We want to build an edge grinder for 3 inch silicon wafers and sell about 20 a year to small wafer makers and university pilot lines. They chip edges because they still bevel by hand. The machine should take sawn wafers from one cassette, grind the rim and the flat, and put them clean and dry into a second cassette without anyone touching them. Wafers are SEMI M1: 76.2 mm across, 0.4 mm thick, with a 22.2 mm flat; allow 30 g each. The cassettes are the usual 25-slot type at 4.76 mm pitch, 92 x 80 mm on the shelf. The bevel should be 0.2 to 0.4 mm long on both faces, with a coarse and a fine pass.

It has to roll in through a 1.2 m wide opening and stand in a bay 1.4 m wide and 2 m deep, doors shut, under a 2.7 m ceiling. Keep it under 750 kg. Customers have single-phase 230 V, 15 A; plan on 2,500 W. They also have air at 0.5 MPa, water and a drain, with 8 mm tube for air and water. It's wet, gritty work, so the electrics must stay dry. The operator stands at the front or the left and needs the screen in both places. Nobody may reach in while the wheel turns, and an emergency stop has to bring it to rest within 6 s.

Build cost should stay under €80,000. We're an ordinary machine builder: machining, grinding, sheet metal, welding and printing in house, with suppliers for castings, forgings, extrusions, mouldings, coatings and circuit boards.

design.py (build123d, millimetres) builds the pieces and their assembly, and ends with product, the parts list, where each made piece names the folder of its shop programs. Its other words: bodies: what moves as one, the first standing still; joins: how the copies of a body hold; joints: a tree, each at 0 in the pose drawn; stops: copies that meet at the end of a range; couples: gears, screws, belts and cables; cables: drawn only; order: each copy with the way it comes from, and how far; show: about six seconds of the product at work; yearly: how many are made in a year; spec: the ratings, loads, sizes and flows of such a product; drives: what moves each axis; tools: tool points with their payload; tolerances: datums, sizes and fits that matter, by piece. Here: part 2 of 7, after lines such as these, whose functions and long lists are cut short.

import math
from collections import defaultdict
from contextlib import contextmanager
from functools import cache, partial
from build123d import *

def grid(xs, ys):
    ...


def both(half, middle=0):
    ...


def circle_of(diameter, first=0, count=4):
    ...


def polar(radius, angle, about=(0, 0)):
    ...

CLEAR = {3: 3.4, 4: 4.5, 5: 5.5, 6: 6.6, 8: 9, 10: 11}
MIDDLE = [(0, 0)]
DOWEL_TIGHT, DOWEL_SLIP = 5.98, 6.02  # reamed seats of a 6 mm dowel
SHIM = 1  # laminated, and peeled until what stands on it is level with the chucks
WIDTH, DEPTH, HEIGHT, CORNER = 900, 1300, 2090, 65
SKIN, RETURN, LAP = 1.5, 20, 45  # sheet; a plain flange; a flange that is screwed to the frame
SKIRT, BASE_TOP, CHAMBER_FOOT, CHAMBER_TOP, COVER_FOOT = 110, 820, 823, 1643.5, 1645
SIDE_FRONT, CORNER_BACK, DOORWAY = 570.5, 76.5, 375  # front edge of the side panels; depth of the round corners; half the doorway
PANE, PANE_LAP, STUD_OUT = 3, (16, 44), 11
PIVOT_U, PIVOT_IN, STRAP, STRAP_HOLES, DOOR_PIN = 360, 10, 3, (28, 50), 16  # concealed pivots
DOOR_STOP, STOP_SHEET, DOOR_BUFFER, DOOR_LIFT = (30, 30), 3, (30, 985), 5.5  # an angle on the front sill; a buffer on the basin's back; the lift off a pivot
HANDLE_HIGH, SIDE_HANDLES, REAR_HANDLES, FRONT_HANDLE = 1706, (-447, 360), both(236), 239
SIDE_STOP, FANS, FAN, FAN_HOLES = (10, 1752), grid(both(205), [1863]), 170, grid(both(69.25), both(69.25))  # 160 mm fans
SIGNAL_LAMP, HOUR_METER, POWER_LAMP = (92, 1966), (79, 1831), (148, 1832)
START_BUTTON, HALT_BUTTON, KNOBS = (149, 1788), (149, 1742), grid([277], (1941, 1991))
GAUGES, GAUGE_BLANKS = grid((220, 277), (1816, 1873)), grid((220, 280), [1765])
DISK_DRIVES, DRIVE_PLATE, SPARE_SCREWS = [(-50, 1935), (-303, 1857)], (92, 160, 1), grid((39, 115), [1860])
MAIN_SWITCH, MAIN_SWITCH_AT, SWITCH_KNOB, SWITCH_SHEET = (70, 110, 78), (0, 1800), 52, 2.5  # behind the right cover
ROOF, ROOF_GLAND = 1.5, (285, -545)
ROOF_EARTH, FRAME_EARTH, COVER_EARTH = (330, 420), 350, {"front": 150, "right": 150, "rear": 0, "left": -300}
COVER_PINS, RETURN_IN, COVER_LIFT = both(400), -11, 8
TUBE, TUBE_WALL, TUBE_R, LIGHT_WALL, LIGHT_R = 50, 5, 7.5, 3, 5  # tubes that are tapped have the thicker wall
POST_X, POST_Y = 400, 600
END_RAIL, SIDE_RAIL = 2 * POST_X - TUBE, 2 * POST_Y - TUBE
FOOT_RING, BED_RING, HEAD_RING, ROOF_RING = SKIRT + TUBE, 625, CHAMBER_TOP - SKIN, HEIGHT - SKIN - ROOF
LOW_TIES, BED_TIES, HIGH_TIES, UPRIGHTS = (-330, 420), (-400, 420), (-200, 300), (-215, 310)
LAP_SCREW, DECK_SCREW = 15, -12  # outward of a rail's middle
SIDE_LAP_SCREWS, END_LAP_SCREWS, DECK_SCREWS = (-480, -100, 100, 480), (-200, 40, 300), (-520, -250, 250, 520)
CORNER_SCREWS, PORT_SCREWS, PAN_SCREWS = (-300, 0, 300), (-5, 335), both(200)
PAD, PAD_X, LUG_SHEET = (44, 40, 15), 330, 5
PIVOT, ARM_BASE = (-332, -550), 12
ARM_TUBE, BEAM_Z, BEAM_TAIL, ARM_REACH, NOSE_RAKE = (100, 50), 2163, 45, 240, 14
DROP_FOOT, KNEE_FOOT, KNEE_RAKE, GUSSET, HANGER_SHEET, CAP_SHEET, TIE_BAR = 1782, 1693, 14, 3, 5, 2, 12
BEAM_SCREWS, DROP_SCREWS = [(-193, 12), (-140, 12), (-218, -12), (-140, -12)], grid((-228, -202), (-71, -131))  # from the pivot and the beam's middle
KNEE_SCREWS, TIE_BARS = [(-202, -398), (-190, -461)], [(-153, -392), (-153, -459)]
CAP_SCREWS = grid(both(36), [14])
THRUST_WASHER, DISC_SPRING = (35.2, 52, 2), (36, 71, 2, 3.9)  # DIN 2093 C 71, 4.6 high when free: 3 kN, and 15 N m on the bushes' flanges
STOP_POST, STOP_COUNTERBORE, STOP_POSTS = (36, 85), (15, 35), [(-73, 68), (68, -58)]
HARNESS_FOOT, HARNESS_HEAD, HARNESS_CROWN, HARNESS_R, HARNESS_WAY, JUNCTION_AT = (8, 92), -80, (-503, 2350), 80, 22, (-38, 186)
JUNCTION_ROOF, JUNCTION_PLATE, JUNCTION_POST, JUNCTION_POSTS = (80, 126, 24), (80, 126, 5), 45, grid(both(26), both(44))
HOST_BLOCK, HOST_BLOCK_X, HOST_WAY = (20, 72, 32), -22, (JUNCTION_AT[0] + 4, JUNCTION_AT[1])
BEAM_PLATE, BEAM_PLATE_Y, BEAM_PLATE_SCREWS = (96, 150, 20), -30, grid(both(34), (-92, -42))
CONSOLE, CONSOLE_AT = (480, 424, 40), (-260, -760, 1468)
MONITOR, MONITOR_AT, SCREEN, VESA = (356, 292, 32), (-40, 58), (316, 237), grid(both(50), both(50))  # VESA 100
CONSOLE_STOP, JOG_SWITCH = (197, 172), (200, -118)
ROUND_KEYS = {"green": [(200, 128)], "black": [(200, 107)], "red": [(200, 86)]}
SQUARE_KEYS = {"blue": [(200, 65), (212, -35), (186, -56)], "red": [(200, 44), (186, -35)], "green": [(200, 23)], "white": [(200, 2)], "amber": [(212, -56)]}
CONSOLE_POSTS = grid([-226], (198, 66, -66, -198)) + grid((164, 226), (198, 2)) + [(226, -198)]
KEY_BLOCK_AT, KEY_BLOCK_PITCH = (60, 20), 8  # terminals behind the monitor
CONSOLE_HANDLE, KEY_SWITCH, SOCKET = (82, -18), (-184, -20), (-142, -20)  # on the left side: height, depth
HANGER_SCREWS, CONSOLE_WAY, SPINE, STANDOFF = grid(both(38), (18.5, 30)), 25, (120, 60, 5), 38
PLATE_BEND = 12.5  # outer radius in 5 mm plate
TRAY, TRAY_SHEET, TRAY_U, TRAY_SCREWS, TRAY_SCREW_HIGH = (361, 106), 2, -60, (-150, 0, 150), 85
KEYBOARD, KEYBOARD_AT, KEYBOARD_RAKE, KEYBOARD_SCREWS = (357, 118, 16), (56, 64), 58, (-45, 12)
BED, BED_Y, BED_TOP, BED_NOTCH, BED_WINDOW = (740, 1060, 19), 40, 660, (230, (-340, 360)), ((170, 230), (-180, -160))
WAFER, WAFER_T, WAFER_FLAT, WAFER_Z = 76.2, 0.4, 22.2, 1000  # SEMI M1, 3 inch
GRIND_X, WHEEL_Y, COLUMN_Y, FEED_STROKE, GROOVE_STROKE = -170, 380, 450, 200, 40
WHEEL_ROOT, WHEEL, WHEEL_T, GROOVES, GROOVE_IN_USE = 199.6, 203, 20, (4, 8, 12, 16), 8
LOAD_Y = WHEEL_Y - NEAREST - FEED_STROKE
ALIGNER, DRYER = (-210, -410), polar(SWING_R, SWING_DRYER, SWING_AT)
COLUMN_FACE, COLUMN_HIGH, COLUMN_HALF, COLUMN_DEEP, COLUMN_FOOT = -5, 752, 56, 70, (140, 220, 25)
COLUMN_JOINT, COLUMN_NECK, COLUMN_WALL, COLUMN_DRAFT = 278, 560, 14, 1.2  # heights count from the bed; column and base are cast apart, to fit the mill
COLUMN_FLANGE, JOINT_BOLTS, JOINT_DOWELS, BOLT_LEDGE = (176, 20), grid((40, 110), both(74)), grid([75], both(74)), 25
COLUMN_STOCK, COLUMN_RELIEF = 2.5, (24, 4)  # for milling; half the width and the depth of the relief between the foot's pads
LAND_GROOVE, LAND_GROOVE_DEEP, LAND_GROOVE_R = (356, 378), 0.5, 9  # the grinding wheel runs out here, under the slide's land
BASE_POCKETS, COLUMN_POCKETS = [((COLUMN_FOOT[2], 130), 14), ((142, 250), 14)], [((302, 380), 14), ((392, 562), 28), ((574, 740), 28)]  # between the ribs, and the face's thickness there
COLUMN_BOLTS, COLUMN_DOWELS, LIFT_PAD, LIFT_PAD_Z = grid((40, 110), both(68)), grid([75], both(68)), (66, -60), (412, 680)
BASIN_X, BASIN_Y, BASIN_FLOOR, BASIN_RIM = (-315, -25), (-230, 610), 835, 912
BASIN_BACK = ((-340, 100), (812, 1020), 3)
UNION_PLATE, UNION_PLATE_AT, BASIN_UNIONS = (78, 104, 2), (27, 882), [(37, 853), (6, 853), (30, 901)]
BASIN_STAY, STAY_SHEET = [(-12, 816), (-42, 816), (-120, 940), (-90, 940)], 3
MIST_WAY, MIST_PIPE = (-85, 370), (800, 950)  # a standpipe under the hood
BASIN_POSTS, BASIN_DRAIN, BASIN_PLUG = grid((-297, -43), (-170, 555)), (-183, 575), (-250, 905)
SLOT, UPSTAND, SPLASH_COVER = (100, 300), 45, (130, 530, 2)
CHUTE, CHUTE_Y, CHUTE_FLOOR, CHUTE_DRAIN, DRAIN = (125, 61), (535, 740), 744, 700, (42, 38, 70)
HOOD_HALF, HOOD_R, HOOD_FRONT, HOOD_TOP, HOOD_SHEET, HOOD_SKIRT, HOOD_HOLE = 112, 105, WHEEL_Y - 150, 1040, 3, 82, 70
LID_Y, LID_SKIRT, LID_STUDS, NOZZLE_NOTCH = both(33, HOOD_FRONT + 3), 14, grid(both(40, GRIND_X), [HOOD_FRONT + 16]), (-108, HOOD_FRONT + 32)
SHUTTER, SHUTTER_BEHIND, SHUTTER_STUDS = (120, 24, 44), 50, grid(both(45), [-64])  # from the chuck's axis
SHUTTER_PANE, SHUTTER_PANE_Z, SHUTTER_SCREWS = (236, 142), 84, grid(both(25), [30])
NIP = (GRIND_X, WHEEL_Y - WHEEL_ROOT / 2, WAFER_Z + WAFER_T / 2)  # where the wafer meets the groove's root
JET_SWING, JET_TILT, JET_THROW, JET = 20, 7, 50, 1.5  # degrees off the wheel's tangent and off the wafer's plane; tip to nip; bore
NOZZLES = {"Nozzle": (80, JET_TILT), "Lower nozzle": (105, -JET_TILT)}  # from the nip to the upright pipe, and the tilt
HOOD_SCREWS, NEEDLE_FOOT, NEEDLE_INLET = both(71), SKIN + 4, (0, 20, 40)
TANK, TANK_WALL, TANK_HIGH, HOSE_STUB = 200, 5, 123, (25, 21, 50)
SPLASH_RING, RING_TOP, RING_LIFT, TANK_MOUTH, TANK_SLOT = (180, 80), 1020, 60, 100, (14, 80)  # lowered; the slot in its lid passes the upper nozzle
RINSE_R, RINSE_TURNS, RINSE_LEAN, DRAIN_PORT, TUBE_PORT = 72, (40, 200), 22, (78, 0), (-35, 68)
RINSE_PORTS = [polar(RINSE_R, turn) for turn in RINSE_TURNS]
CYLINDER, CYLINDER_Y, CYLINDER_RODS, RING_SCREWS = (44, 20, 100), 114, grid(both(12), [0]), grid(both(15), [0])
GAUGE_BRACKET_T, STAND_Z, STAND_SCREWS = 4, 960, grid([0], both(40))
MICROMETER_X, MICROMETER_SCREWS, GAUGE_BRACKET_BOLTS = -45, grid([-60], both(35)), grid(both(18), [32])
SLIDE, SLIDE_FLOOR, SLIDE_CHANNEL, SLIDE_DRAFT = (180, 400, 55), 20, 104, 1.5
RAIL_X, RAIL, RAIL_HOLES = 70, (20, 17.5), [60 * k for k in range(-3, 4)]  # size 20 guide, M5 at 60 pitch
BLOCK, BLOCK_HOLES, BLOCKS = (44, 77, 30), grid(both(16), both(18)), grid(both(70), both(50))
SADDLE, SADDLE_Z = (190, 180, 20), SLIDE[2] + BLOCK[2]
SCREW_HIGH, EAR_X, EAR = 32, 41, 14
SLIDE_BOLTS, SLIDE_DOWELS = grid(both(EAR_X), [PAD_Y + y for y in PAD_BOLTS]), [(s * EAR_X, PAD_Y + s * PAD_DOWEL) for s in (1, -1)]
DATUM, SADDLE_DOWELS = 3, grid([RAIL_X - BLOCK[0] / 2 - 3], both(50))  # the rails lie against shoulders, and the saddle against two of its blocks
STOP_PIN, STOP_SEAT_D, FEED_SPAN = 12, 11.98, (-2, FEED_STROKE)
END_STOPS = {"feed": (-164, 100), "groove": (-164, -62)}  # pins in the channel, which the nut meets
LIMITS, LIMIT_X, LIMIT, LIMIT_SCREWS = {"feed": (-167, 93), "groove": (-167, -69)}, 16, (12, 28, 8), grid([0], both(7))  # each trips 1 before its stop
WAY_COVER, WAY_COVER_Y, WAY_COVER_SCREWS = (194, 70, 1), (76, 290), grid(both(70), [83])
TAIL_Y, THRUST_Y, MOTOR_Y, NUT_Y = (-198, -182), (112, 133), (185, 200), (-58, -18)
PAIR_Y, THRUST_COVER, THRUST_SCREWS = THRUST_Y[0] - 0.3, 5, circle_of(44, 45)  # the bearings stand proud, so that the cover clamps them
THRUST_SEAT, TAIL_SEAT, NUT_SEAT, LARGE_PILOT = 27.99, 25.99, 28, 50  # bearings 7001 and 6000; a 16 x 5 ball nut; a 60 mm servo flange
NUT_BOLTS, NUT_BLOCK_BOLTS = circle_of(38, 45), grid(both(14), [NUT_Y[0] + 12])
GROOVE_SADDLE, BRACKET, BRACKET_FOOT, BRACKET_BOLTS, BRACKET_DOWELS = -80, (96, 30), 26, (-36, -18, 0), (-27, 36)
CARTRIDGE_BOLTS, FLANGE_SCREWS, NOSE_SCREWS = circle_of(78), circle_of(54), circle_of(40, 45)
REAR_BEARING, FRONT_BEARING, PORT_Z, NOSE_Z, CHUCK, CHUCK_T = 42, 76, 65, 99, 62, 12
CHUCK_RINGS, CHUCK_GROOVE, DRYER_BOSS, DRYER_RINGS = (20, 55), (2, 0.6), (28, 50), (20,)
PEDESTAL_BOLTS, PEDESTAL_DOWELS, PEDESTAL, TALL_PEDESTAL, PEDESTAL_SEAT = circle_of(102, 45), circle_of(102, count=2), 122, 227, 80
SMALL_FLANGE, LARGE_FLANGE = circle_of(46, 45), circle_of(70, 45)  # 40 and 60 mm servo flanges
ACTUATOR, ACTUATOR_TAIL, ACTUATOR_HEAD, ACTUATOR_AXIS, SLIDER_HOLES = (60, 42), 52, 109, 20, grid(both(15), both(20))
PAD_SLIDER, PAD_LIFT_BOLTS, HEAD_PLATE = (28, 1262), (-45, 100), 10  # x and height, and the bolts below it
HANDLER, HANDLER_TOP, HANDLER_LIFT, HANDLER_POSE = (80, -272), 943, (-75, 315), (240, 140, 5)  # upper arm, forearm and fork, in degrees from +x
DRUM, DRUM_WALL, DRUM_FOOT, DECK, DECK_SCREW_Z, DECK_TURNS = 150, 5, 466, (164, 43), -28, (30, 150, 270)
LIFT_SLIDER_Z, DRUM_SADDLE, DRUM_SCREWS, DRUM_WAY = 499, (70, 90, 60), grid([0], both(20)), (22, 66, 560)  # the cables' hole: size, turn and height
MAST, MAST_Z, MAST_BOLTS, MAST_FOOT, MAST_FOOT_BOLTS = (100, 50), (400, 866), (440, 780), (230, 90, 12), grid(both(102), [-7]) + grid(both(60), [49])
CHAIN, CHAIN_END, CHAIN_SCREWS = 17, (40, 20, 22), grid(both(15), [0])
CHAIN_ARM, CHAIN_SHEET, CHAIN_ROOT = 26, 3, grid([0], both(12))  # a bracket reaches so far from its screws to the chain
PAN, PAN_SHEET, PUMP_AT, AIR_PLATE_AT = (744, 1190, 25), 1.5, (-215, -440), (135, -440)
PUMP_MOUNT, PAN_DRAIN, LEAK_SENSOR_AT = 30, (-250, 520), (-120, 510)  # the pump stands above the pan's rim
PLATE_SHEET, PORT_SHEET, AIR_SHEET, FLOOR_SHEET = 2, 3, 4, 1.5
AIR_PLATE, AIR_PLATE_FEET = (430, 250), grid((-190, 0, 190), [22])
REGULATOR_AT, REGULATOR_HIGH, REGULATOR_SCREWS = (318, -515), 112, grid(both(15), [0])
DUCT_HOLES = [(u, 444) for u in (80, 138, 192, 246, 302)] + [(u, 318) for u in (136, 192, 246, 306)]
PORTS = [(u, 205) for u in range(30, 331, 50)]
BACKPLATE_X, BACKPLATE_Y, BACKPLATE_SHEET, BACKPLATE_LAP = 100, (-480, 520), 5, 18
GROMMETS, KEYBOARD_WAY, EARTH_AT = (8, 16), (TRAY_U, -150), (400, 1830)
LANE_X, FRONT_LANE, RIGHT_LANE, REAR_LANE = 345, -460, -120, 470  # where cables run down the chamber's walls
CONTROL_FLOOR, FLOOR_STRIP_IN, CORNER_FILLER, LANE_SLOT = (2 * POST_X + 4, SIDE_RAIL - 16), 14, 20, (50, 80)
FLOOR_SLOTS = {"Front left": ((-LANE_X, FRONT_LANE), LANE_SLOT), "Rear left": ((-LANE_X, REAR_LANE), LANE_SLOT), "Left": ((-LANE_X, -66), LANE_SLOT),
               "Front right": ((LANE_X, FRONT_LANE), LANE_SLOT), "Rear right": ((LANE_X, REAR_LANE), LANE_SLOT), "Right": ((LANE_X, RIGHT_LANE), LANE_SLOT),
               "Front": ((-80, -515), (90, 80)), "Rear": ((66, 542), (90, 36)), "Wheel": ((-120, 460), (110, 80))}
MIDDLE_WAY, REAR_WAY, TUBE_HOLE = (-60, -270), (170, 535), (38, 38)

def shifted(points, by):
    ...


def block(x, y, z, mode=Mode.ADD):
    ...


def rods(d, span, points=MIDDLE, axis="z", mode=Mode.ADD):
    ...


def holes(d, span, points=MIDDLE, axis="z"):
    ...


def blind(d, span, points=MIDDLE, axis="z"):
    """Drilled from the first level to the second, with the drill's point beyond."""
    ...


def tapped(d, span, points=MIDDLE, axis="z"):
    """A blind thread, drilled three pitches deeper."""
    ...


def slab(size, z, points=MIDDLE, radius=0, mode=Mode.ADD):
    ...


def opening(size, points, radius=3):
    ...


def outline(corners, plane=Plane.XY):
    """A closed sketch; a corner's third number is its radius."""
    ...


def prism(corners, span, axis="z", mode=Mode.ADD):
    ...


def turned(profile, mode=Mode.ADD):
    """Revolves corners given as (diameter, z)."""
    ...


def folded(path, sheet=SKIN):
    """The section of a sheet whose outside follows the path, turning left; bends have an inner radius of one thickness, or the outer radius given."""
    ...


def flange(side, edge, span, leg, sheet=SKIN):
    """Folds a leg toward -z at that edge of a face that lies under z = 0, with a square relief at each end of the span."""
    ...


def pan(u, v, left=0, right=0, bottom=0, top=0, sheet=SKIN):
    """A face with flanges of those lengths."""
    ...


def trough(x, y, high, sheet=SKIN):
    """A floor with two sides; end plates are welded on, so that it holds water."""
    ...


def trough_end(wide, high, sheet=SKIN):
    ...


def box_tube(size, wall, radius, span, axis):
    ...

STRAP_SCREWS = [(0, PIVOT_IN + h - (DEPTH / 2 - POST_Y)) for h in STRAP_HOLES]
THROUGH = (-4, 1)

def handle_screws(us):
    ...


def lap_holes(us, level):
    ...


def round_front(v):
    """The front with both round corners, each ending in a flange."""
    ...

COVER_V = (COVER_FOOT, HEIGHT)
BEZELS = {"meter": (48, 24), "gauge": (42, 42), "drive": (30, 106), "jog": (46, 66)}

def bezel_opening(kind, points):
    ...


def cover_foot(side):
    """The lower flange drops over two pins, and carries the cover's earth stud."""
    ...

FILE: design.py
def make_rear_cover():
    with BuildPart() as cover:
        pan(both(WIDTH / 2), COVER_V, RETURN, RETURN, RETURN)
        flange("top", HEIGHT, both(POST_X), LAP)
        lap_holes(END_LAP_SCREWS, HEIGHT)
        cover_foot("rear")
        holes(CLEAR[5], THROUGH, handle_screws(REAR_HANDLES))
        holes(152, THROUGH, FANS)
        holes(CLEAR[4], THROUGH, [p for at in FANS for p in shifted(FAN_HOLES, at)])
    return cover.part


def make_front_cover():
    with BuildPart() as cover:
        round_front(COVER_V)
        block(both(WIDTH / 2 - 2 * SKIN), (HEIGHT - 4 - COVER_LIFT, HEIGHT), both(2, -CORNER_BACK), Mode.SUBTRACT)
        flange("top", HEIGHT, (-230, DOORWAY), LAP)
        flange("bottom", COVER_FOOT, both(DOORWAY), RETURN)
        lap_holes(END_LAP_SCREWS, HEIGHT)
        cover_foot("front")
        holes(CLEAR[5], THROUGH, handle_screws([FRONT_HANDLE]))
        holes(CLEAR[4], THROUGH, shifted(LAMP_TAPS[2], SIGNAL_LAMP) + GAUGE_BLANKS + SPARE_SCREWS)
        holes(22.3, THROUGH, [POWER_LAMP, START_BUTTON, HALT_BUTTON])
        holes(16.2, THROUGH, [*KNOBS, SIGNAL_LAMP])
        bezel_opening("meter", [HOUR_METER])
        bezel_opening("gauge", GAUGES)
        bezel_opening("drive", DISK_DRIVES)
    return cover.part


def make_drive_plate():
    with BuildPart() as plate:
        slab(DRIVE_PLATE[:2], (0, DRIVE_PLATE[2]), radius=2)
        opening([size + 1 for size in BEZELS["drive"]], MIDDLE, 1)
    return plate.part


SWITCH_FACE = WIDTH / 2 - SKIN - 2 - MAIN_SWITCH[2]
SWITCH_EARS, SWITCH_STUDS = grid([0], both(MAIN_SWITCH[1] / 2 + 7)), grid([POST_X + DECK_SCREW], both(25, MAIN_SWITCH_AT[0]))


def make_switch_bracket():
    """In the machine's x and y, on the control floor. The main switch stays on it when the cover is lifted off."""
    back, high = SWITCH_FACE - SWITCH_SHEET, MAIN_SWITCH_AT[1] - HEAD_RING - FLOOR_SHEET
    with BuildPart() as bracket:
        prism(folded([(back, high + 72), (back, 0), (POST_X, 0)], SWITCH_SHEET), both(MAIN_SWITCH[0] / 2, MAIN_SWITCH_AT[0]), "y")
        holes(CLEAR[4], (0, SWITCH_SHEET), SWITCH_STUDS)
        holes(4, (back, SWITCH_FACE), shifted(SWITCH_EARS, (MAIN_SWITCH_AT[0], high)), "x")
    return bracket.part


DECK_POINTS = grid(both(POST_X + DECK_SCREW), DECK_SCREWS)
ARM_BASE_BOLTS = [(-POST_X - DECK_SCREW, y) for y in DECK_SCREWS[:2]] + [(PIVOT[0] + 50, HIGH_TIES[0]), (-PIVOT_U, STRAP_SCREWS[0][1] - POST_Y)]
ROOF_LAP_SCREWS = [(x, y) for x in both(POST_X + LAP_SCREW) for y in SIDE_LAP_SCREWS] + [(s * u, -s * (POST_Y + LAP_SCREW)) for s in (1, -1) for u in END_LAP_SCREWS]


def make_roof():
    x, y = WIDTH / 2 - 3.5, DEPTH / 2 - 3.5
    with BuildPart() as roof:
        prism([(-x, -y, CORNER - 3.5), (x, -y, CORNER - 3.5), (x, y, 4), (-x, y, 4)], (0, ROOF))
        holes(CLEAR[6], (0, ROOF), DECK_POINTS + ARM_BASE_BOLTS[2:] + ROOF_LAP_SCREWS)
        holes(30, (0, ROOF), shifted([HARNESS_FOOT], PIVOT))
        holes(GROMMETS[0], (0, ROOF), shifted([HOST_WAY], PIVOT))
        holes(22.3, (0, ROOF), [ROOF_GLAND])
        holes(4, (0, ROOF), [ROOF_EARTH])
    return roof.part


def make_control_floor():
    z = (0, FLOOR_SHEET)
    with BuildPart() as floor:
        slab(CONTROL_FLOOR, z, radius=4)
        holes(CLEAR[6], z, DECK_POINTS + grid([BACKPLATE_X + BACKPLATE_LAP], HIGH_TIES))
        holes(4, z, SWITCH_STUDS)
        for at, size in FLOOR_SLOTS.values():
            slab(size, z, [at], 15, Mode.SUBTRACT)
    return floor.part


def make_floor_strip():
    """About the middle of a door rail. It carries the control floor on, between the pivot straps, to under the cover's flange."""
    inner, post, outer = POST_Y - CONTROL_FLOOR[1] / 2, TUBE / 2 + 1, POST_Y - DEPTH / 2 + FLOOR_STRIP_IN
    side = [(PIVOT_U - 14, outer), (PIVOT_U - 14, post), (END_RAIL / 2 - 3, post), (END_RAIL / 2 - 3, inner)]
    with BuildPart() as strip:
        prism(side + [(-x, y) for x, y in side[::-1]], (0, FLOOR_SHEET))
        holes(CLEAR[6], (0, FLOOR_SHEET), grid(END_LAP_SCREWS, [-LAP_SCREW]))
    return strip.part


PUMP_FEET = grid(both(70), both(52))
PUMP_STUDS, PLATE_STUDS = shifted(PUMP_FEET, PUMP_AT), shifted(AIR_PLATE_FEET, AIR_PLATE_AT) + shifted(GAUGE_BRACKET_BOLTS, REGULATOR_AT) + [LEAK_SENSOR_AT]


def make_floor_pan():
    with BuildPart() as tray:
        trough(both(PAN[0] / 2), both(PAN[1] / 2), PAN[2], PAN_SHEET)
        holes(CLEAR[5], (0, PAN_SHEET), grid(PAN_SCREWS, LOW_TIES))
        holes(5, (0, PAN_SHEET), PUMP_STUDS + PLATE_STUDS)
        holes(22.3, (0, PAN_SHEET), [PAN_DRAIN])
    return tray.part


def make_pan_end():
    return trough_end(PAN[0], PAN[2], PAN_SHEET)


def make_air_plate():
    with BuildPart() as plate:
        pan(both(AIR_PLATE[0] / 2), (0, AIR_PLATE[1]), bottom=40, sheet=AIR_SHEET)
        holes(CLEAR[5], (0, AIR_SHEET), [(u, -w) for u, w in AIR_PLATE_FEET], "y")
        holes(4, THROUGH, [p for at, name in AIR_UNITS for p in shifted(ears(name), at)])
    return plate.part


def make_duct_plate():
    """Its upper part closes the notch round the chute, which would let an arm in to the feed slide."""
    middle, top = -BASIN_DRAIN[0], BASIN_BACK[1][0] - 2
    with BuildPart() as plate:
        prism([(-16, 615, 4), (-16, 312, 4), (32, 312, 8), (32, 261, 4), (346, 261, 4), (346, 615, 4),
               (middle + 123, 615, 8), (middle + 123, top, 4), (middle - 123, top, 4), (middle - 123, 615, 8)], (0, PLATE_SHEET))
        block(both(CHUTE[0] / 2 + 2.5, middle), (CHUTE_FLOOR - 3, top), (0, PLATE_SHEET), Mode.SUBTRACT)
        holes(38, (0, PLATE_SHEET), DUCT_HOLES)
        holes(CLEAR[5], (0, PLATE_SHEET), grid(PORT_SCREWS, [BED_RING - TUBE / 2]))
    return plate.part


def make_port_plate():
    with BuildPart() as plate:
        slab((390, 125), (0, PORT_SHEET), [(165, SKIRT + 65)], 4)
        holes(16.2, (0, PORT_SHEET), PORTS)
        holes(CLEAR[5], (0, PORT_SHEET), grid(PORT_SCREWS, [FOOT_RING - TUBE / 2]))
    return plate.part


# Console arm: about the pivot, with z = 0 in the middle of the beam

ARM_BASE_TOP = ROOF_RING + ROOF + ARM_BASE
POST_BOLTS, HOST_SCREWS = circle_of(74, 45), grid([0], both(31))
SLEEVE_HALF, POST_SHOULDER = 29, BEAM_Z - 31 - ARM_BASE_TOP
ARM_SIDES = both(ARM_TUBE[0] / 2)
CONSOLE_TOP = CONSOLE_AT[2] + CONSOLE[1] / 2 - BEAM_Z
CONSOLE_FACE = CONSOLE_AT[1] - PIVOT[1]
KNEE_LENGTH = (DROP_FOOT - KNEE_FOOT) / math.cos(math.radians(KNEE_RAKE))
KNEE_PLACE = Pos(0, ARM_TUBE[1] / 2 - ARM_REACH, DROP_FOOT - BEAM_Z) * Rot(KNEE_RAKE, 0, 0)


def arm_side_taps(points):
    for side in ARM_SIDES:
        holes(5, (side, side - math.copysign(TUBE_WALL, side)), points, "x")


def make_arm_base():
    with BuildPart() as base:
        prism([(-95, -80, 30), (90, -80, 8), (90, 372, 8), (-72, 372, 8), (-72, 110, 8), (-95, 95, 8)], (0, ARM_BASE))
        holes(CLEAR[5], (0, ARM_BASE), shifted(ARM_BASE_BOLTS, (-PIVOT[0], -PIVOT[1])))
        holes(6, (0, ARM_BASE), POST_BOLTS)
        holes(8, (0, ARM_BASE), STOP_POSTS)
        holes(4, (0, ARM_BASE), shifted(JUNCTION_POSTS + shifted(HOST_SCREWS, (HOST_BLOCK_X, 0)), JUNCTION_AT))
        holes(HARNESS_WAY, (0, ARM_BASE), [HARNESS_FOOT, JUNCTION_AT])
    return base.part


POST_TOP = POST_SHOULDER + 2 * (SLEEVE_HALF + 2) + THRUST_WASHER[2] + DISC_SPRING[3]
PIVOT_POST = [(0, 0), (89, 0), (90, 0.5), (90, 7.5), (89, 8), (50, 8), (50, POST_SHOULDER), (34.95, POST_SHOULDER), (34.95, POST_TOP - 1), (32.95, POST_TOP), (0, POST_TOP)]
BUSH_SEAT = 38.98
PIVOT_SLEEVE = [(40, -SLEEVE_HALF), (48.9, -SLEEVE_HALF), (49.9, 0.5 - SLEEVE_HALF), (49.9, SLEEVE_HALF - 0.5), (48.9, SLEEVE_HALF), (40, SLEEVE_HALF), (BUSH_SEAT, SLEEVE_HALF - 0.5), (BUSH_SEAT, 0.5 - SLEEVE_HALF)]
PIVOT_CAP = [(9, 0), (73, 0), (74, 0.5), (74, 5), (72, 6), (9, 6)]
STOP_SEAT = STOP_POST[1] - STOP_COUNTERBORE[1]
STOP_PROFILE = [(9, 0), (STOP_POST[0] - 1, 0), (STOP_POST[0], 0.5), (STOP_POST[0], STOP_POST[1] - 2), (STOP_POST[0] - 4, STOP_POST[1]),
                (STOP_COUNTERBORE[0], STOP_POST[1]), (STOP_COUNTERBORE[0], STOP_SEAT), (9, STOP_SEAT)]


def make_pivot_post():
    with BuildPart() as post:
        turned(PIVOT_POST)
        holes(CLEAR[6], (0, 8), POST_BOLTS)
        tapped(8, (POST_TOP, POST_TOP - 18))
    return post.part


def make_pivot_sleeve():
    with BuildPart() as sleeve:
        turned(PIVOT_SLEEVE)
    return sleeve.part


def make_pivot_cap():
    with BuildPart() as cap:
        turned(PIVOT_CAP)
    return cap.part


def make_stop_post():
    with BuildPart() as post:
        turned(STOP_PROFILE)
    return post.part


NOSE_Y = CAP_SHEET - ARM_REACH + ARM_TUBE[1] / 2 * math.tan(math.radians(NOSE_RAKE))
NOSE_PLACE = Pos(0, NOSE_Y, 0) * Rot(90 - NOSE_RAKE, 0, 0)


def make_arm_beam():
    half = ARM_TUBE[1] / 2
    with BuildPart() as beam:
        box_tube(ARM_TUBE, TUBE_WALL, TUBE_R, (-ARM_REACH, BEAM_TAIL - CAP_SHEET), "y")
        split(bisect_by=Plane(NOSE_PLACE), keep=Keep.BOTTOM)
        holes(50, both(half))
        holes(HARNESS_WAY, (0, half), [(0, HARNESS_HEAD)])
        holes(32, (-half, 0), [(0, half + 3 - ARM_REACH)])
        arm_side_taps(BEAM_SCREWS)
        holes(5, (0, half), BEAM_PLATE_SCREWS)
    return beam.part


def make_beam_plate():
    """It stiffens the beam round its sleeve, and guards the pivot's spring and the harness's entry."""
    z = (0, BEAM_PLATE[2])
    with BuildPart() as plate:
        slab(BEAM_PLATE[:2], z, [(0, BEAM_PLATE_Y)], 6)
        holes(DISC_SPRING[1] + 7, z)
        holes(HARNESS_WAY + 14, z, [(0, HARNESS_HEAD)])
        holes(CLEAR[5], z, BEAM_PLATE_SCREWS)
        holes(9.5, (z[1] - 6, z[1]), BEAM_PLATE_SCREWS)
    return plate.part


def make_junction_plate():
    z = (0, JUNCTION_PLATE[2])
    with BuildPart() as plate:
        slab(JUNCTION_PLATE[:2], z, radius=4)
        holes(CLEAR[5], z, JUNCTION_POSTS)
    return plate.part


def make_junction_roof():
    """It overhangs the open terminals of the host line."""
    z = (0, JUNCTION_ROOF[2])
    with BuildPart() as roof:
        slab(JUNCTION_ROOF[:2], z, radius=4)
        holes(CLEAR[4], z, JUNCTION_POSTS)
        holes(8.5, (z[1] - 10, z[1]), JUNCTION_POSTS)
    return roof.part


def make_beam_cap():
    with BuildPart() as cap:
        slab((ARM_TUBE[0] - 2, ARM_TUBE[1] - 2), (0, CAP_SHEET), radius=TUBE_R - 1)
        holes(3, (0, CAP_SHEET), CAP_SCREWS)
    return cap.part


def make_arm_drop():
    middle = ARM_TUBE[1] / 2 - ARM_REACH
    with BuildPart() as drop:
        box_tube(ARM_TUBE, TUBE_WALL, TUBE_R, (DROP_FOOT - BEAM_Z, -ARM_TUBE[1] / 2), "z")
        arm_side_taps(shifted(DROP_SCREWS, (-middle, 0)))
    return drop.part

def make_arm_knee():
    """Upright about its own axis; both ends are cut level as it leans."""
    with BuildPart() as knee:
        box_tube(ARM_TUBE, TUBE_WALL, TUBE_R, (-KNEE_LENGTH - 10, 10), "z")
        for z, keep in ((0, Keep.BOTTOM), (-KNEE_LENGTH, Keep.TOP)):
            split(bisect_by=Plane(Pos(0, 0, z) * Rot(-KNEE_RAKE, 0, 0)), keep=keep)
        arm_side_taps([tuple((KNEE_PLACE.inverse() * Pos(0, y, z)).position)[1:] for y, z in KNEE_SCREWS])
    return knee.part


def make_arm_gusset():
    with BuildPart() as gusset:
        prism([(-130, 24, 2), (12 - ARM_REACH, 24, 2), (1 - ARM_REACH, -25, 20), (1 - ARM_REACH, -145, 2), (-188, -145, 2), (-130, -33, 2)], both(GUSSET / 2), "x")
        holes(CLEAR[5], both(GUSSET / 2), BEAM_SCREWS + DROP_SCREWS, "x")
    return gusset.part


def make_console_hanger():
    x, top, back, floor = ARM_TUBE[0] / 2 + HANGER_SHEET, DROP_FOOT - BEAM_Z + 4, -135, (CONSOLE_TOP, CONSOLE_TOP + HANGER_SHEET)
    with BuildPart() as hanger:
        prism(folded([(-x, top), (-x, CONSOLE_TOP, PLATE_BEND), (x, CONSOLE_TOP, PLATE_BEND), (x, top)], HANGER_SHEET), (-ARM_REACH, back), "y")
        cheek = [(CONSOLE_FACE - 4, CONSOLE_TOP), (back, CONSOLE_TOP), (back, top - 20), (back - 12, top), (2 - ARM_REACH, top), (CONSOLE_FACE - 4, CONSOLE_TOP + PLATE_BEND + 2)]
        prism(cheek, both(x), "x", Mode.INTERSECT)
        holes(CLEAR[5], both(x), KNEE_SCREWS + TIE_BARS, "x")
        holes(5, floor, shifted(HANGER_SCREWS, (0, CONSOLE_FACE)))
        holes(HARNESS_WAY, floor, [(0, CONSOLE_FACE + CONSOLE_WAY)])
    return hanger.part


def make_tie_bar():
    with BuildPart() as bar:
        rods(TIE_BAR, ARM_SIDES, axis="x")
        for side in ARM_SIDES:
            tapped(5, (side, side - math.copysign(10, side)), axis="x")
    return bar.part


HANGER_U = PIVOT[0] - CONSOLE_AT[0]
CONSOLE_HANDLE_SCREWS = shifted(grid(both(50), [0]), CONSOLE_HANDLE)
TRAY_POINTS = grid([TRAY_U + k for k in TRAY_SCREWS], [TRAY_SCREW_HIGH - CONSOLE[1] / 2])
MONITOR_POINTS = shifted(VESA, MONITOR_AT)
SPINE_POINTS = [p for p in MONITOR_POINTS + TRAY_POINTS if abs(p[0] - HANGER_U) < SPINE[1] / 2]
KEYBOARD_TAPS = [(KEYBOARD_AT[0] - s * math.cos(math.radians(KEYBOARD_RAKE)), KEYBOARD_AT[1] + s * math.sin(math.radians(KEYBOARD_RAKE))) for s in KEYBOARD_SCREWS]


def make_console_box():
    u, v = both(CONSOLE[0] / 2), both(CONSOLE[1] / 2)
    with BuildPart() as box:
        pan(u, v, *[CONSOLE[2]] * 4)
        holes(CLEAR[4], THROUGH, MONITOR_POINTS + TRAY_POINTS)
        holes(22.3, THROUGH, [CONSOLE_STOP, MONITOR_AT])
        holes(GROMMETS[1], THROUGH, [KEYBOARD_WAY])
        holes(16.2, THROUGH, [p for keys in (ROUND_KEYS, SQUARE_KEYS) for points in keys.values() for p in points])
        holes(7.1, THROUGH, CONSOLE_POSTS)
        holes(4, THROUGH, shifted(ears("Key terminals"), KEY_BLOCK_AT))
        bezel_opening("jog", [JOG_SWITCH])
        holes(CLEAR[5], both(2, u[0]), CONSOLE_HANDLE_SCREWS, "x")
        holes(16.2, both(2, u[0]), [KEY_SWITCH, SOCKET], "x")
        holes(CLEAR[5], both(2, v[1]), [(HANGER_U + x, -w) for x, w in HANGER_SCREWS], "y")
        holes(HARNESS_WAY + 4, both(2, v[1]), [(HANGER_U, -CONSOLE_WAY)], "y")  # round the lip of the hanger's grommet
    return box.part


def make_console_spine():
    """It carries a hand's push on the keyboard up into the hanger."""
    wide, tip, thick = SPINE
    top, foot, z = CONSOLE[1] / 2 - SKIN, 6 - CONSOLE[1] / 2, (-SKIN - thick, -SKIN)
    with BuildPart() as spine:
        prism(folded([(top, 0.5 - STANDOFF), (top, -SKIN, PLATE_BEND), (foot, -SKIN)], thick), both(wide / 2, HANGER_U), "x")
        for s in (1, -1):
            prism([(HANGER_U + s * tip / 2, foot), (HANGER_U + s * wide / 2, foot), (HANGER_U + s * wide / 2, 100)], z, mode=Mode.SUBTRACT)
        block(both(12, HANGER_U), (top - thick, top), (-STANDOFF, 10 - CONSOLE_WAY), Mode.SUBTRACT)
        holes(CLEAR[5], (top - thick, top), [(HANGER_U + x, -w) for x, w in HANGER_SCREWS], "y")
        holes(CLEAR[4], z, SPINE_POINTS)
        holes(22, z, [MONITOR_AT])
        holes(GROMMETS[1], z, [KEYBOARD_WAY])
    return spine.part


def make_console_back():
    with BuildPart() as back:
        slab((CONSOLE[0] - 4, CONSOLE[1] - 4), (0, SKIN), radius=2)
        holes(CLEAR[4], (0, SKIN), CONSOLE_POSTS)
    return back.part


def make_keyboard_tray():
    """Drawn upside down: y runs out from the console, and -z is up."""
    u = both(TRAY[0] / 2)
    with BuildPart() as tray:
        pan(u, (0, TRAY[1]), 104, 104, TRAY_SCREW_HIGH + 12, 15, TRAY_SHEET)
        for side in u:
            prism([(TRAY[1] - 5, -15), (TRAY[1], -15), (TRAY[1], -105), (36, -105), (36, -104)], both(TRAY_SHEET, side), "x", Mode.SUBTRACT)
        holes(CLEAR[4], (0, TRAY_SHEET), grid(TRAY_SCREWS, [-TRAY_SCREW_HIGH]), "y")
        holes(GROMMETS[1], (0, TRAY_SHEET), [(0, -KEYBOARD_WAY[1] - CONSOLE[1] / 2)], "y")
        holes(CLEAR[3], u, [(y, -z) for y, z in KEYBOARD_TAPS], "x")
    return tray.part


# Bed, column and wet parts

BED_BOLTS = grid(both(PAD_X), BED_TIES)
FEED_SLIDE = Pos(GRIND_X, LOAD_Y + FEED_STROKE / 2, BED_TOP) * Rot(0, 0, 180)
GROOVE_SLIDE = Location(Plane((COLUMN_FACE, COLUMN_Y, HOOD_TOP + SLIDE[1] / 2), x_dir=(0, -1, 0), z_dir=(-1, 0, 0)))
COLUMN_AT = (COLUMN_FACE, COLUMN_Y)
ALIGNER_TOP = BED_TOP + TALL_PEDESTAL + NOSE_Z + DRYER_BOSS[1]
DRYER_TOP, MICROMETER_AT = ALIGNER_TOP + TANK_WALL, (ALIGNER[0] + MICROMETER_X, ALIGNER_TOP)
LIFT_BACK = HANDLER[1] + DRUM_SADDLE[1] + ACTUATOR[1]
MAST_AT = (HANDLER[0], LIFT_BACK + SHIM + MAST[1] / 2)
GAUGE_BRACKET_AT = (MICROMETER_AT[0] - 60, ALIGNER[1] - 12)
BED_WAYS = [MIDDLE_WAY, REAR_WAY, MIST_WAY, (DRYER[0] + DRAIN_PORT[0], DRYER[1])]
STANDS = {"ring": Pos(DRYER[0], DRYER[1] + CYLINDER_Y + CYLINDER[1] / 2, BED_TOP), "valve": Pos(215, 500, BED_TOP) * Rot(0, 0, 180)}
CHAIN_FOOT = SADDLE[0] / 2 - 7
FEED_CHAIN_AT = (GRIND_X - CHAIN_FOOT - CHAIN_ARM, FEED_SLIDE.position.Y)


def under_feed(points):
    return shifted([(-x, -y) for x, y in points], tuple(FEED_SLIDE.position))


BED_DOWELS = under_feed(SLIDE_DOWELS) + shifted(COLUMN_DOWELS, COLUMN_AT) + shifted(PEDESTAL_DOWELS, ALIGNER) + shifted(PEDESTAL_DOWELS, DRYER)


def make_bed():
    x, (near, far), z = BED[0] / 2, both(BED[1] / 2, BED_Y), (-BED[2], 0)
    (inner, (front, rear)), way = BED_NOTCH, (HANDLER[1] - DRUM / 2 - 10, MAST_AT[1] + MAST[1] / 2 + 4)
    with BuildPart() as bed:
        prism([(-x, near, 10), (x, near, 10), (x, front, 10), (inner, front, 30), (inner, rear, 30), (x, rear, 10), (x, far, 10), (-x, far, 10)], z)
        holes(CLEAR[10], z, BED_BOLTS + shifted(COLUMN_BOLTS, COLUMN_AT))
        holes(8, z, BASIN_POSTS + under_feed(SLIDE_BOLTS) + shifted(MAST_FOOT_BOLTS, MAST_AT))
        holes(6, z, shifted(PEDESTAL_BOLTS, ALIGNER) + shifted(PEDESTAL_BOLTS, DRYER) + [(GAUGE_BRACKET_AT[0] + a, GAUGE_BRACKET_AT[1] - b) for a, b in GAUGE_BRACKET_BOLTS])
        holes(6, z, [tuple((at * Pos(*p)).position)[:2] for at in STANDS.values() for p in GAUGE_BRACKET_BOLTS])
        holes(36, z, BED_WAYS)
        holes(4, z, shifted(CHAIN_SCREWS, FEED_CHAIN_AT))
        holes(DOWEL_TIGHT, z, BED_DOWELS)
        slab((DRUM + 20, way[1] - way[0]), z, [(HANDLER[0], sum(way) / 2)], 30, Mode.SUBTRACT)
        slab(BED_WINDOW[0], z, [BED_WINDOW[1]], 30, Mode.SUBTRACT)
        slab((80, 80), z, [(LANE_X + 14, REAR_LANE + 12)], 10, Mode.SUBTRACT)
    return bed.part


def drawn(side, x, taper=COLUMN_DRAFT, mode=Mode.ADD):
    """A shape with draft along x, from one half of its outline."""
    extrude(outline(side + [(-c[0], *c[1:]) for c in side[::-1]], Plane.YZ.offset(x[0])), x[1] - x[0], dir=(1, 0, 0), taper=taper, mode=mode)


def core_out(casting, pockets, half_at):
    """Pockets that are open to +x; half_at gives the casting's half width at a height."""
    for span, face in pockets:
        drawn([(half_at(z) - COLUMN_WALL - 2, z, 10) for z in (span[0] + 2, span[1] - 2)], (face, COLUMN_FOOT[0] + 1), -COLUMN_DRAFT, Mode.SUBTRACT)
    floors = [f for f in casting.faces().filter_by(Plane.YZ) if 0 < round(f.center().X) <= pockets[-1][1]]
    fillet([edge for floor in floors for edge in floor.edges()], 5)


def cast_over(deep):
    """What stands on a milled face of that depth at the parting: stock and draft."""
    return COLUMN_STOCK + math.ceil(deep * math.tan(math.radians(COLUMN_DRAFT)))


def column_base_casting():
    def half_at(z):
        return (COLUMN_FOOT[1] + (COLUMN_FLANGE[0] - COLUMN_FOOT[1]) * z / COLUMN_JOINT) / 2

    over = cast_over(COLUMN_FOOT[0])
    with BuildPart() as base:
        drawn([(half_at(z), z) for z in (-over, COLUMN_JOINT + over)], (0, COLUMN_FOOT[0]))
        core_out(base, BASE_POCKETS, half_at)
    return base.part


def make_column_base():
    with BuildPart() as base:
        add(column_base_casting())
        block(both(COLUMN_FOOT[0]), both(COLUMN_FOOT[1]), (0, COLUMN_JOINT), Mode.INTERSECT)
        holes(10, (0, COLUMN_FOOT[2] + 3), COLUMN_BOLTS)
        holes(DOWEL_SLIP, (0, COLUMN_FOOT[2] + 3), COLUMN_DOWELS)
        tapped(10, (COLUMN_JOINT, COLUMN_JOINT - 17), JOINT_BOLTS)
        blind(DOWEL_TIGHT, (COLUMN_JOINT, COLUMN_JOINT - 14), JOINT_DOWELS)
    return base.part


def column_casting():
    """A ribbed iron box, drawn from its slide face toward +x; stock lies on that face, under the flange and on the pad."""
    deep, half, (gap, relief) = COLUMN_FOOT[0], COLUMN_FLANGE[0] / 2, COLUMN_RELIEF
    foot, ledge, pad = COLUMN_JOINT - cast_over(deep), COLUMN_JOINT + COLUMN_FLANGE[1] + cast_over(deep), LIFT_PAD[1] - cast_over(LIFT_PAD[0])
    with BuildPart() as column:
        drawn([(gap - 2 * relief, COLUMN_JOINT + relief, 5), (gap + relief, foot), (half, foot), (half, ledge), (COLUMN_HALF, ledge, 6), (COLUMN_HALF, COLUMN_HIGH, 8)], (-COLUMN_STOCK, deep))
        with BuildSketch(Plane.YZ.offset(-COLUMN_STOCK)):
            with Locations((pad / 2, sum(LIFT_PAD_Z) / 2)):
                Rectangle(-pad, LIFT_PAD_Z[1] - LIFT_PAD_Z[0])
        extrude(amount=LIFT_PAD[0] + COLUMN_STOCK, taper=COLUMN_DRAFT)
        fillet(column.edges().filter_by_position(Axis.Y, *both(2, -COLUMN_HALF)).filter_by_position(Axis.X, 0, LIFT_PAD[0] + 1).filter_by_position(Axis.Z, *LIFT_PAD_Z), 3)
        prism([(deep + 5, ledge), (deep + 5, COLUMN_HIGH + 5), (COLUMN_DEEP, COLUMN_HIGH + 5), (COLUMN_DEEP, COLUMN_NECK, 100)], both(COLUMN_FOOT[1]), "y", Mode.SUBTRACT)
        core_out(column, COLUMN_POCKETS, lambda z: COLUMN_HALF)
    return column.part


def make_column():
    """About the point of the bed that lies under the middle of its slide face."""
    def on_face(points):
        return [(-x, GROOVE_SLIDE.position.Z - BED_TOP + y) for x, y in points]

    with BuildPart() as column:
        add(column_casting())
        prism([(-20, LAND_GROOVE[0]), *[(LAND_GROOVE_DEEP, z, LAND_GROOVE_R) for z in LAND_GROOVE], (-20, LAND_GROOVE[1])], both(COLUMN_FOOT[1]), "y", Mode.SUBTRACT)
        block((-20, 0), both(COLUMN_FOOT[1]), (sum(LAND_GROOVE) / 2, COLUMN_HIGH), Mode.SUBTRACT)
        block(both(COLUMN_FOOT[0]), both(COLUMN_FOOT[1]), (0, COLUMN_JOINT), Mode.SUBTRACT)
        block(both(COLUMN_FOOT[0]), (-COLUMN_FOOT[1], LIFT_PAD[1]), LIFT_PAD_Z, Mode.SUBTRACT)
        tapped(8, (0, 17), on_face(SLIDE_BOLTS), "x")
        blind(DOWEL_TIGHT, (0, 14), on_face(SLIDE_DOWELS), "x")
        tapped(5, (LIFT_PAD[1], LIFT_PAD[1] + 10), grid(both(15, PAD_SLIDER[0] - COLUMN_FACE), [PAD_SLIDER[1] - b - BED_TOP for b in PAD_LIFT_BOLTS]), "y")
        seat = COLUMN_JOINT + COLUMN_FLANGE[1]
        for y in both(COLUMN_FLANGE[0] / 2):
            block(both(COLUMN_FOOT[0]), both(BOLT_LEDGE, y), (seat, seat + 10), Mode.SUBTRACT)
        holes(CLEAR[10], (COLUMN_JOINT, seat), JOINT_BOLTS)
        holes(DOWEL_SLIP, (COLUMN_JOINT, seat), JOINT_DOWELS)
    return column.part


HOOD_SLIDE_SCREWS = [(COLUMN_FACE - 40, COLUMN_Y + y) for y in HOOD_SCREWS]
HOOD_X = both(HOOD_HALF + 2, GRIND_X)
NOZZLE_POSTS = [(NIP[0] + reach * math.cos(math.radians(JET_SWING)), NIP[1] - reach * math.sin(math.radians(JET_SWING))) for reach, _ in NOZZLES.values()]


def make_wheel_hood():
    """It hangs by an ear under the groove slide; lid and shutter close its front."""
    (left, right), rear, ear = HOOD_X, WHEEL_Y + HOOD_HALF + 2, HOOD_SLIDE_SCREWS[0][0] + 12
    near, far = both(HOOD_SCREWS[1] + 12, COLUMN_Y)
    with BuildPart() as hood:
        prism([(left, HOOD_FRONT), (NOZZLE_NOTCH[0], HOOD_FRONT), (*NOZZLE_NOTCH, 3), (right, NOZZLE_NOTCH[1]), (right, near - 20, 10), (ear, near, 10), (ear, far, 8), (right - 20, far, 10),
               (right - 70, rear, 10), (left, rear, HOOD_R + 2)], (-HOOD_SHEET, 0))
        holes(HOOD_HOLE, THROUGH, [(GRIND_X, WHEEL_Y)])
        holes(CLEAR[5], THROUGH, HOOD_SLIDE_SCREWS)
        holes(4, THROUGH, LID_STUDS)
    return hood.part


def make_hood_skirt():
    """About the wheel's axis. It runs round the wheel and on past the wafer, and drips into the basin."""
    front = LID_Y[0] + 1 - WHEEL_Y
    with BuildPart() as skirt:
        prism(folded([(HOOD_HALF, front), (HOOD_HALF, HOOD_HALF, HOOD_R), (-HOOD_HALF, HOOD_HALF, HOOD_R), (-HOOD_HALF, front)]), (-HOOD_SKIRT, 0))
    return skirt.part


def make_hood_lid():
    """It comes off by hand with both nozzles, and the wheel then comes out over the chuck."""
    with BuildPart() as lid:
        prism(folded([(HOOD_X[1] + 3, -LID_SKIRT), (HOOD_X[1] + 3, 0), (HOOD_X[0] - 3, 0), (HOOD_X[0] - 3, -LID_SKIRT)]), LID_Y, "y")
        holes(CLEAR[4], THROUGH, LID_STUDS)
        holes(8.3, THROUGH, NOZZLE_POSTS)
    return lid.part


def make_shutter():
    """About the chuck's axis, on the splash cover. Its pane follows the wafer in, and closes the hood's front as grinding begins."""
    wide, foot, high = SHUTTER
    with BuildPart() as shutter:
        prism(folded([(-SHUTTER_BEHIND - foot, 0), (-SHUTTER_BEHIND, 0), (-SHUTTER_BEHIND, high)]), both(wide / 2), "x")
        holes(CLEAR[4], (0, SKIN), SHUTTER_STUDS)
        holes(CLEAR[4], both(SKIN, -SHUTTER_BEHIND), SHUTTER_SCREWS, "y")
    return shutter.part


def make_shutter_pane():
    with BuildPart() as glazing:
        slab(SHUTTER_PANE, (0, PANE), [(0, SHUTTER_PANE_Z)], 8)
        holes(CLEAR[4], (0, PANE), SHUTTER_SCREWS)
    return glazing.part


SLOT_AT = (GRIND_X, LOAD_Y + FEED_STROKE / 2)


def make_basin():
    with BuildPart() as basin:
        trough(BASIN_X, (BASIN_Y[0] + SKIN, BASIN_Y[1] - BASIN_BACK[2]), BASIN_RIM - BASIN_FLOOR)
        slab(SLOT, (0, SKIN), [SLOT_AT], 5, Mode.SUBTRACT)
        holes(CLEAR[8], (0, SKIN), BASIN_POSTS)
        holes(DRAIN[1], (0, SKIN), [BASIN_DRAIN])
        holes(HOSE_STUB[0] + 0.2, (0, SKIN), [MIST_WAY])
    return basin.part


def make_basin_front():
    return trough_end(BASIN_X[1] - BASIN_X[0], BASIN_RIM - BASIN_FLOOR)


def make_basin_back():
    """In the machine's x and z. It also bars the notch in the rear door to a hand, and carries that door's stop."""
    x, z, thick = BASIN_BACK
    with BuildPart() as back:
        slab((x[1] - x[0], z[1] - z[0]), (0, thick), [(sum(x) / 2, sum(z) / 2)], 8)
        holes(22.3, (0, thick), [BASIN_PLUG])
        holes(16.2, (0, thick), BASIN_UNIONS)
        holes(CLEAR[5], (0, thick), [DOOR_BUFFER])
    return back.part


def make_union_plate():
    """In the machine's x and z, on the basin's back."""
    with BuildPart() as plate:
        slab(UNION_PLATE[:2], (0, UNION_PLATE[2]), [UNION_PLATE_AT], 2)
        holes(16.2, (0, UNION_PLATE[2]), BASIN_UNIONS)
    return plate.part


def make_basin_stay():
    """In the machine's x and z, on the basin's back."""
    with BuildPart() as stay:
        prism(BASIN_STAY, (0, STAY_SHEET))
    return stay.part


def make_mist_pipe():
    with BuildPart() as pipe:
        rods(HOSE_STUB[0], MIST_PIPE)
        holes(HOSE_STUB[1], MIST_PIPE)
    return pipe.part


def make_upstand():
    """Half of the kerb round the slot."""
    x, y = SLOT[0] / 2 + 3, SLOT[1] / 2 + 3
    with BuildPart() as kerb:
        prism(folded([(x, SKIN - y), (x, y), (-x, y)]), (0, UPSTAND - SKIN))
    return kerb.part


def make_splash_cover():
    with BuildPart() as cover:
        pan(both(SPLASH_COVER[0] / 2), both(SPLASH_COVER[1] / 2), *[18] * 4, sheet=SPLASH_COVER[2])
        holes(64.4, THROUGH)
        holes(GROMMETS[0], THROUGH, [TUBE_HOLE])
        holes(4, THROUGH, SHUTTER_STUDS)
        holes(CLEAR[5], THROUGH, CARTRIDGE_BOLTS)
    return cover.part


def make_chute():
    """The tall ends of its sides are welded under the basin."""
    x, tall = both(CHUTE[0] / 2), BASIN_FLOOR - CHUTE_FLOOR
    with BuildPart() as chute:
        trough(x, (CHUTE_Y[0] + SKIN, CHUTE_Y[1] - SKIN), tall)
        block(x, (BASIN_Y[1] - 6, CHUTE_Y[1]), (CHUTE[1], tall), Mode.SUBTRACT)
        holes(DRAIN[1], (0, SKIN), [(0, CHUTE_DRAIN)])
    return chute.part


def make_chute_end():
    return trough_end(*CHUTE)


def make_chute_back():
    return trough_end(CHUTE[0], BASIN_FLOOR - CHUTE_FLOOR)


def make_drain_pipe():
    with BuildPart() as pipe:
        rods(DRAIN[0], (-DRAIN[2], 0))
        holes(DRAIN[1], (-DRAIN[2], 0))
    return pipe.part


def make_tank_floor():
    with BuildPart() as floor:
        rods(TANK, (0, TANK_WALL))
        holes(64.4, (0, TANK_WALL))
        holes(CLEAR[5], (0, TANK_WALL), CARTRIDGE_BOLTS)
        holes(8.3, (0, TANK_WALL), RINSE_PORTS)
        holes(HOSE_STUB[0] + 0.1, (0, TANK_WALL), [DRAIN_PORT])
        holes(GROMMETS[0], (0, TANK_WALL), [TUBE_PORT])
    return floor.part


def make_hose_stub():
    with BuildPart() as stub:
        rods(HOSE_STUB[0], (-HOSE_STUB[2], 0))
        holes(HOSE_STUB[1], (-HOSE_STUB[2], 0))
    return stub.part


def make_tank_wall():
    with BuildPart() as wall:
        rods(TANK, (0, TANK_HIGH))
        holes(TANK - 2 * TANK_WALL, (0, TANK_HIGH))
    return wall.part


def make_splash_ring():
    """It rises out of the tank, round the wafer, for rinsing and spinning."""
    with BuildPart() as ring:
        rods(SPLASH_RING[0], (-SPLASH_RING[1], 0))
        holes(SPLASH_RING[0] - 2 * TANK_WALL, (-SPLASH_RING[1], 0))
    return ring.part


def make_tank_lid():
    """Cemented on the splash ring, where it turns back the spray; the cylinder lifts both by its ear."""
    z, (wide, long) = (0, TANK_WALL), TANK_SLOT
    with BuildPart() as lid:
        with BuildSketch() as plan:
            Circle(TANK / 2)
            with Locations((0, CYLINDER_Y - 20)):
                RectangleRounded(CYLINDER[0] + 16, CYLINDER[1] + 40, 4)
            fillet([v for v in plan.vertices() if v.Y > 1 and abs(v.center().length - TANK / 2) < 0.01], 6)
        extrude(amount=TANK_WALL)
        with BuildSketch() as mouth:
            Circle(TANK_MOUTH / 2)
            with Locations(polar(long / 2, RINSE_TURNS[0])):
                RectangleRounded(long, wide, 5, rotation=RINSE_TURNS[0])
        extrude(mouth.sketch, TANK_WALL, mode=Mode.SUBTRACT)
        holes(CLEAR[4], z, shifted(RING_SCREWS, (0, CYLINDER_Y)))
    return lid.part


def stand(high, over, d, points):
    """An angle with its face on y = 0, and holes round that height."""
    with BuildPart() as bracket:
        prism(folded([(0, high + over), (0, 0), (50, 0)], GAUGE_BRACKET_T), both(30), "x")
        holes(CLEAR[6], (0, GAUGE_BRACKET_T), GAUGE_BRACKET_BOLTS)
        holes(d, (0, GAUGE_BRACKET_T), shifted(points, (0, high)), "y")
    return bracket.part


def make_gauge_bracket():
    return stand(MICROMETER_AT[1] - BED_TOP, 50, CLEAR[4], [(0, v) for _, v in MICROMETER_SCREWS])


def make_unit_stand():
    return stand(STAND_Z - BED_TOP, 48, 4, STAND_SCREWS)


def make_regulator_stand():
    return stand(REGULATOR_HIGH, 15, CLEAR[4], REGULATOR_SCREWS)


# Feed and groove slides. The blocks stand on y = -SCREW_HIGH, with the ball screw along their z.

SLIDE_END_TAPS = grid(HOOD_SCREWS, [40])
EAR_SCREWS = {"tail": sum(TAIL_Y) / 2, "thrust": sum(THRUST_Y) / 2, "motor": sum(MOTOR_Y) / 2}


def make_slide_base():
    """The sides stay as cast, and lean in from the underside."""
    x, top = SLIDE[0] / 2, SLIDE[0] / 2 - SLIDE[2] * math.tan(math.radians(SLIDE_DRAFT))
    with BuildPart() as base:
        prism([(-x, 0), (x, 0), (top, SLIDE[2]), (-top, SLIDE[2])], both(SLIDE[1] / 2), "y")
        block(both(RAIL_X - RAIL[0] / 2), both(SLIDE[1] / 2), (SLIDE[2], SLIDE[2] + DATUM))
        block(both(SLIDE_CHANNEL / 2), both(SLIDE[1] / 2), (SLIDE_FLOOR, SLIDE[2] + DATUM), Mode.SUBTRACT)
        holes(CLEAR[8], (0, SLIDE_FLOOR), SLIDE_BOLTS)
        holes(DOWEL_SLIP, (0, SLIDE_FLOOR), SLIDE_DOWELS)
        holes(STOP_SEAT_D, (0, SLIDE_FLOOR), grid([0], {*END_STOPS["feed"], *END_STOPS["groove"]}))
        tapped(3, (SLIDE_FLOOR, SLIDE_FLOOR - 7), [p for y in {*LIMITS["feed"], *LIMITS["groove"]} for p in shifted(LIMIT_SCREWS, (LIMIT_X, y))])
        holes(6, (0, SLIDE_FLOOR), grid(both(EAR_X), EAR_SCREWS.values()))
        tapped(5, (SLIDE[2], SLIDE[2] - 13), grid(both(RAIL_X), RAIL_HOLES))
        tapped(5, (-SLIDE[1] / 2, 10 - SLIDE[1] / 2), SLIDE_END_TAPS, "y")
    return base.part


def eared_block(half, top, thick):
    """Its ears have room in the channel: it is tightened where the ball nut has set it in line with the rails."""
    foot, ear, tip = -SCREW_HIGH, EAR - SCREW_HIGH, SLIDE_CHANNEL / 2 - 0.2
    side = [(tip - 0.5, foot), (tip, foot + 0.5), (tip, ear), (half, ear, 5.5), (half, top, 3)]
    prism(side + [(-c[0], *c[1:]) for c in side[::-1]], (0, thick))
    holes(CLEAR[6], (foot, ear), grid(both(EAR_X), [thick / 2]), "y")


def bearing_block(thick, bore, seat, deep):
    eared_block(24, 22, thick)
    holes(bore, (0, thick))
    turned([(0, thick - deep), (seat, thick - deep), (seat, thick - 0.4), (seat + 0.8, thick), (0, thick)], Mode.SUBTRACT)


def make_thrust_block():
    thick = THRUST_Y[1] - THRUST_Y[0]
    with BuildPart() as housing:
        bearing_block(thick, 23, THRUST_SEAT, PAIR_Y + 16 - THRUST_Y[0])
        tapped(4, (thick, thick - 9), THRUST_SCREWS)
    return housing.part


def make_thrust_cover():
    with BuildPart() as cover:
        slab((46, 43), (0, THRUST_COVER), radius=5)
        holes(23, (0, THRUST_COVER))
        holes(CLEAR[4], (0, THRUST_COVER), THRUST_SCREWS)
    return cover.part


def make_tail_block():
    """The seat is deeper than its bearing, so that the screw can grow."""
    with BuildPart() as housing:
        bearing_block(TAIL_Y[1] - TAIL_Y[0], 21, TAIL_SEAT, 9)
    return housing.part


def make_motor_block():
    thick = MOTOR_Y[1] - MOTOR_Y[0]
    with BuildPart() as mount:
        eared_block(30, 30, thick)
        holes(LARGE_PILOT, (0, thick))
        holes(5, (0, thick), LARGE_FLANGE)
    return mount.part


def make_nut_block():
    thick, top = NUT_Y[1] - NUT_Y[0], SADDLE_Z - SLIDE_FLOOR - SCREW_HIGH
    with BuildPart() as housing:
        prism([(-26, -23, 6), (26, -23, 6), (26, top), (-26, top)], (0, thick))
        holes(NUT_SEAT, (0, thick))
        tapped(5, (thick, thick - 12), NUT_BOLTS)
        tapped(6, (top, top - 14), shifted(NUT_BLOCK_BOLTS, (0, -NUT_Y[0])), "y")
    return housing.part

BLOCK_SCREWS = [p for at in BLOCKS for p in shifted(BLOCK_HOLES, at)]
BRACKET_Z = WAFER_Z + WAFER_T / 2 + GROOVE_IN_USE + NOSE_Z - 10
BRACKET_Y = BRACKET_Z - BRACKET[1] / 2 - GROOVE_SLIDE.position.Z - GROOVE_SADDLE
BRACKET_SCREWS = grid(BRACKET_BOLTS, [BRACKET_Y])
BRACKET_REACH = COLUMN_FACE - SADDLE_Z - SADDLE[2] - GRIND_X


def saddle_plate():
    z = (0, SADDLE[2])
    slab(SADDLE[:2], z, radius=5)
    holes(CLEAR[5], z, BLOCK_SCREWS)
    holes(9.5, (z[1] - 6, z[1]), BLOCK_SCREWS)
    holes(CLEAR[6], z, NUT_BLOCK_BOLTS)
    holes(11, (z[1] - 7, z[1]), NUT_BLOCK_BOLTS)
    holes(DOWEL_TIGHT, z, SADDLE_DOWELS)


def make_feed_saddle():
    with BuildPart() as saddle:
        saddle_plate()
        holes(6, (0, SADDLE[2]), PEDESTAL_BOLTS)
        holes(DOWEL_TIGHT, (0, SADDLE[2]), PEDESTAL_DOWELS)
        holes(4, (0, SADDLE[2]), shifted(CHAIN_ROOT, (CHAIN_FOOT, 0)))
    return saddle.part


def make_groove_saddle():
    with BuildPart() as saddle:
        saddle_plate()
        holes(6, (0, SADDLE[2]), BRACKET_SCREWS)
        holes(DOWEL_TIGHT, (0, SADDLE[2]), grid(BRACKET_DOWELS, [BRACKET_Y]))
        holes(4, (0, SADDLE[2]), WAY_COVER_SCREWS)
    return saddle.part
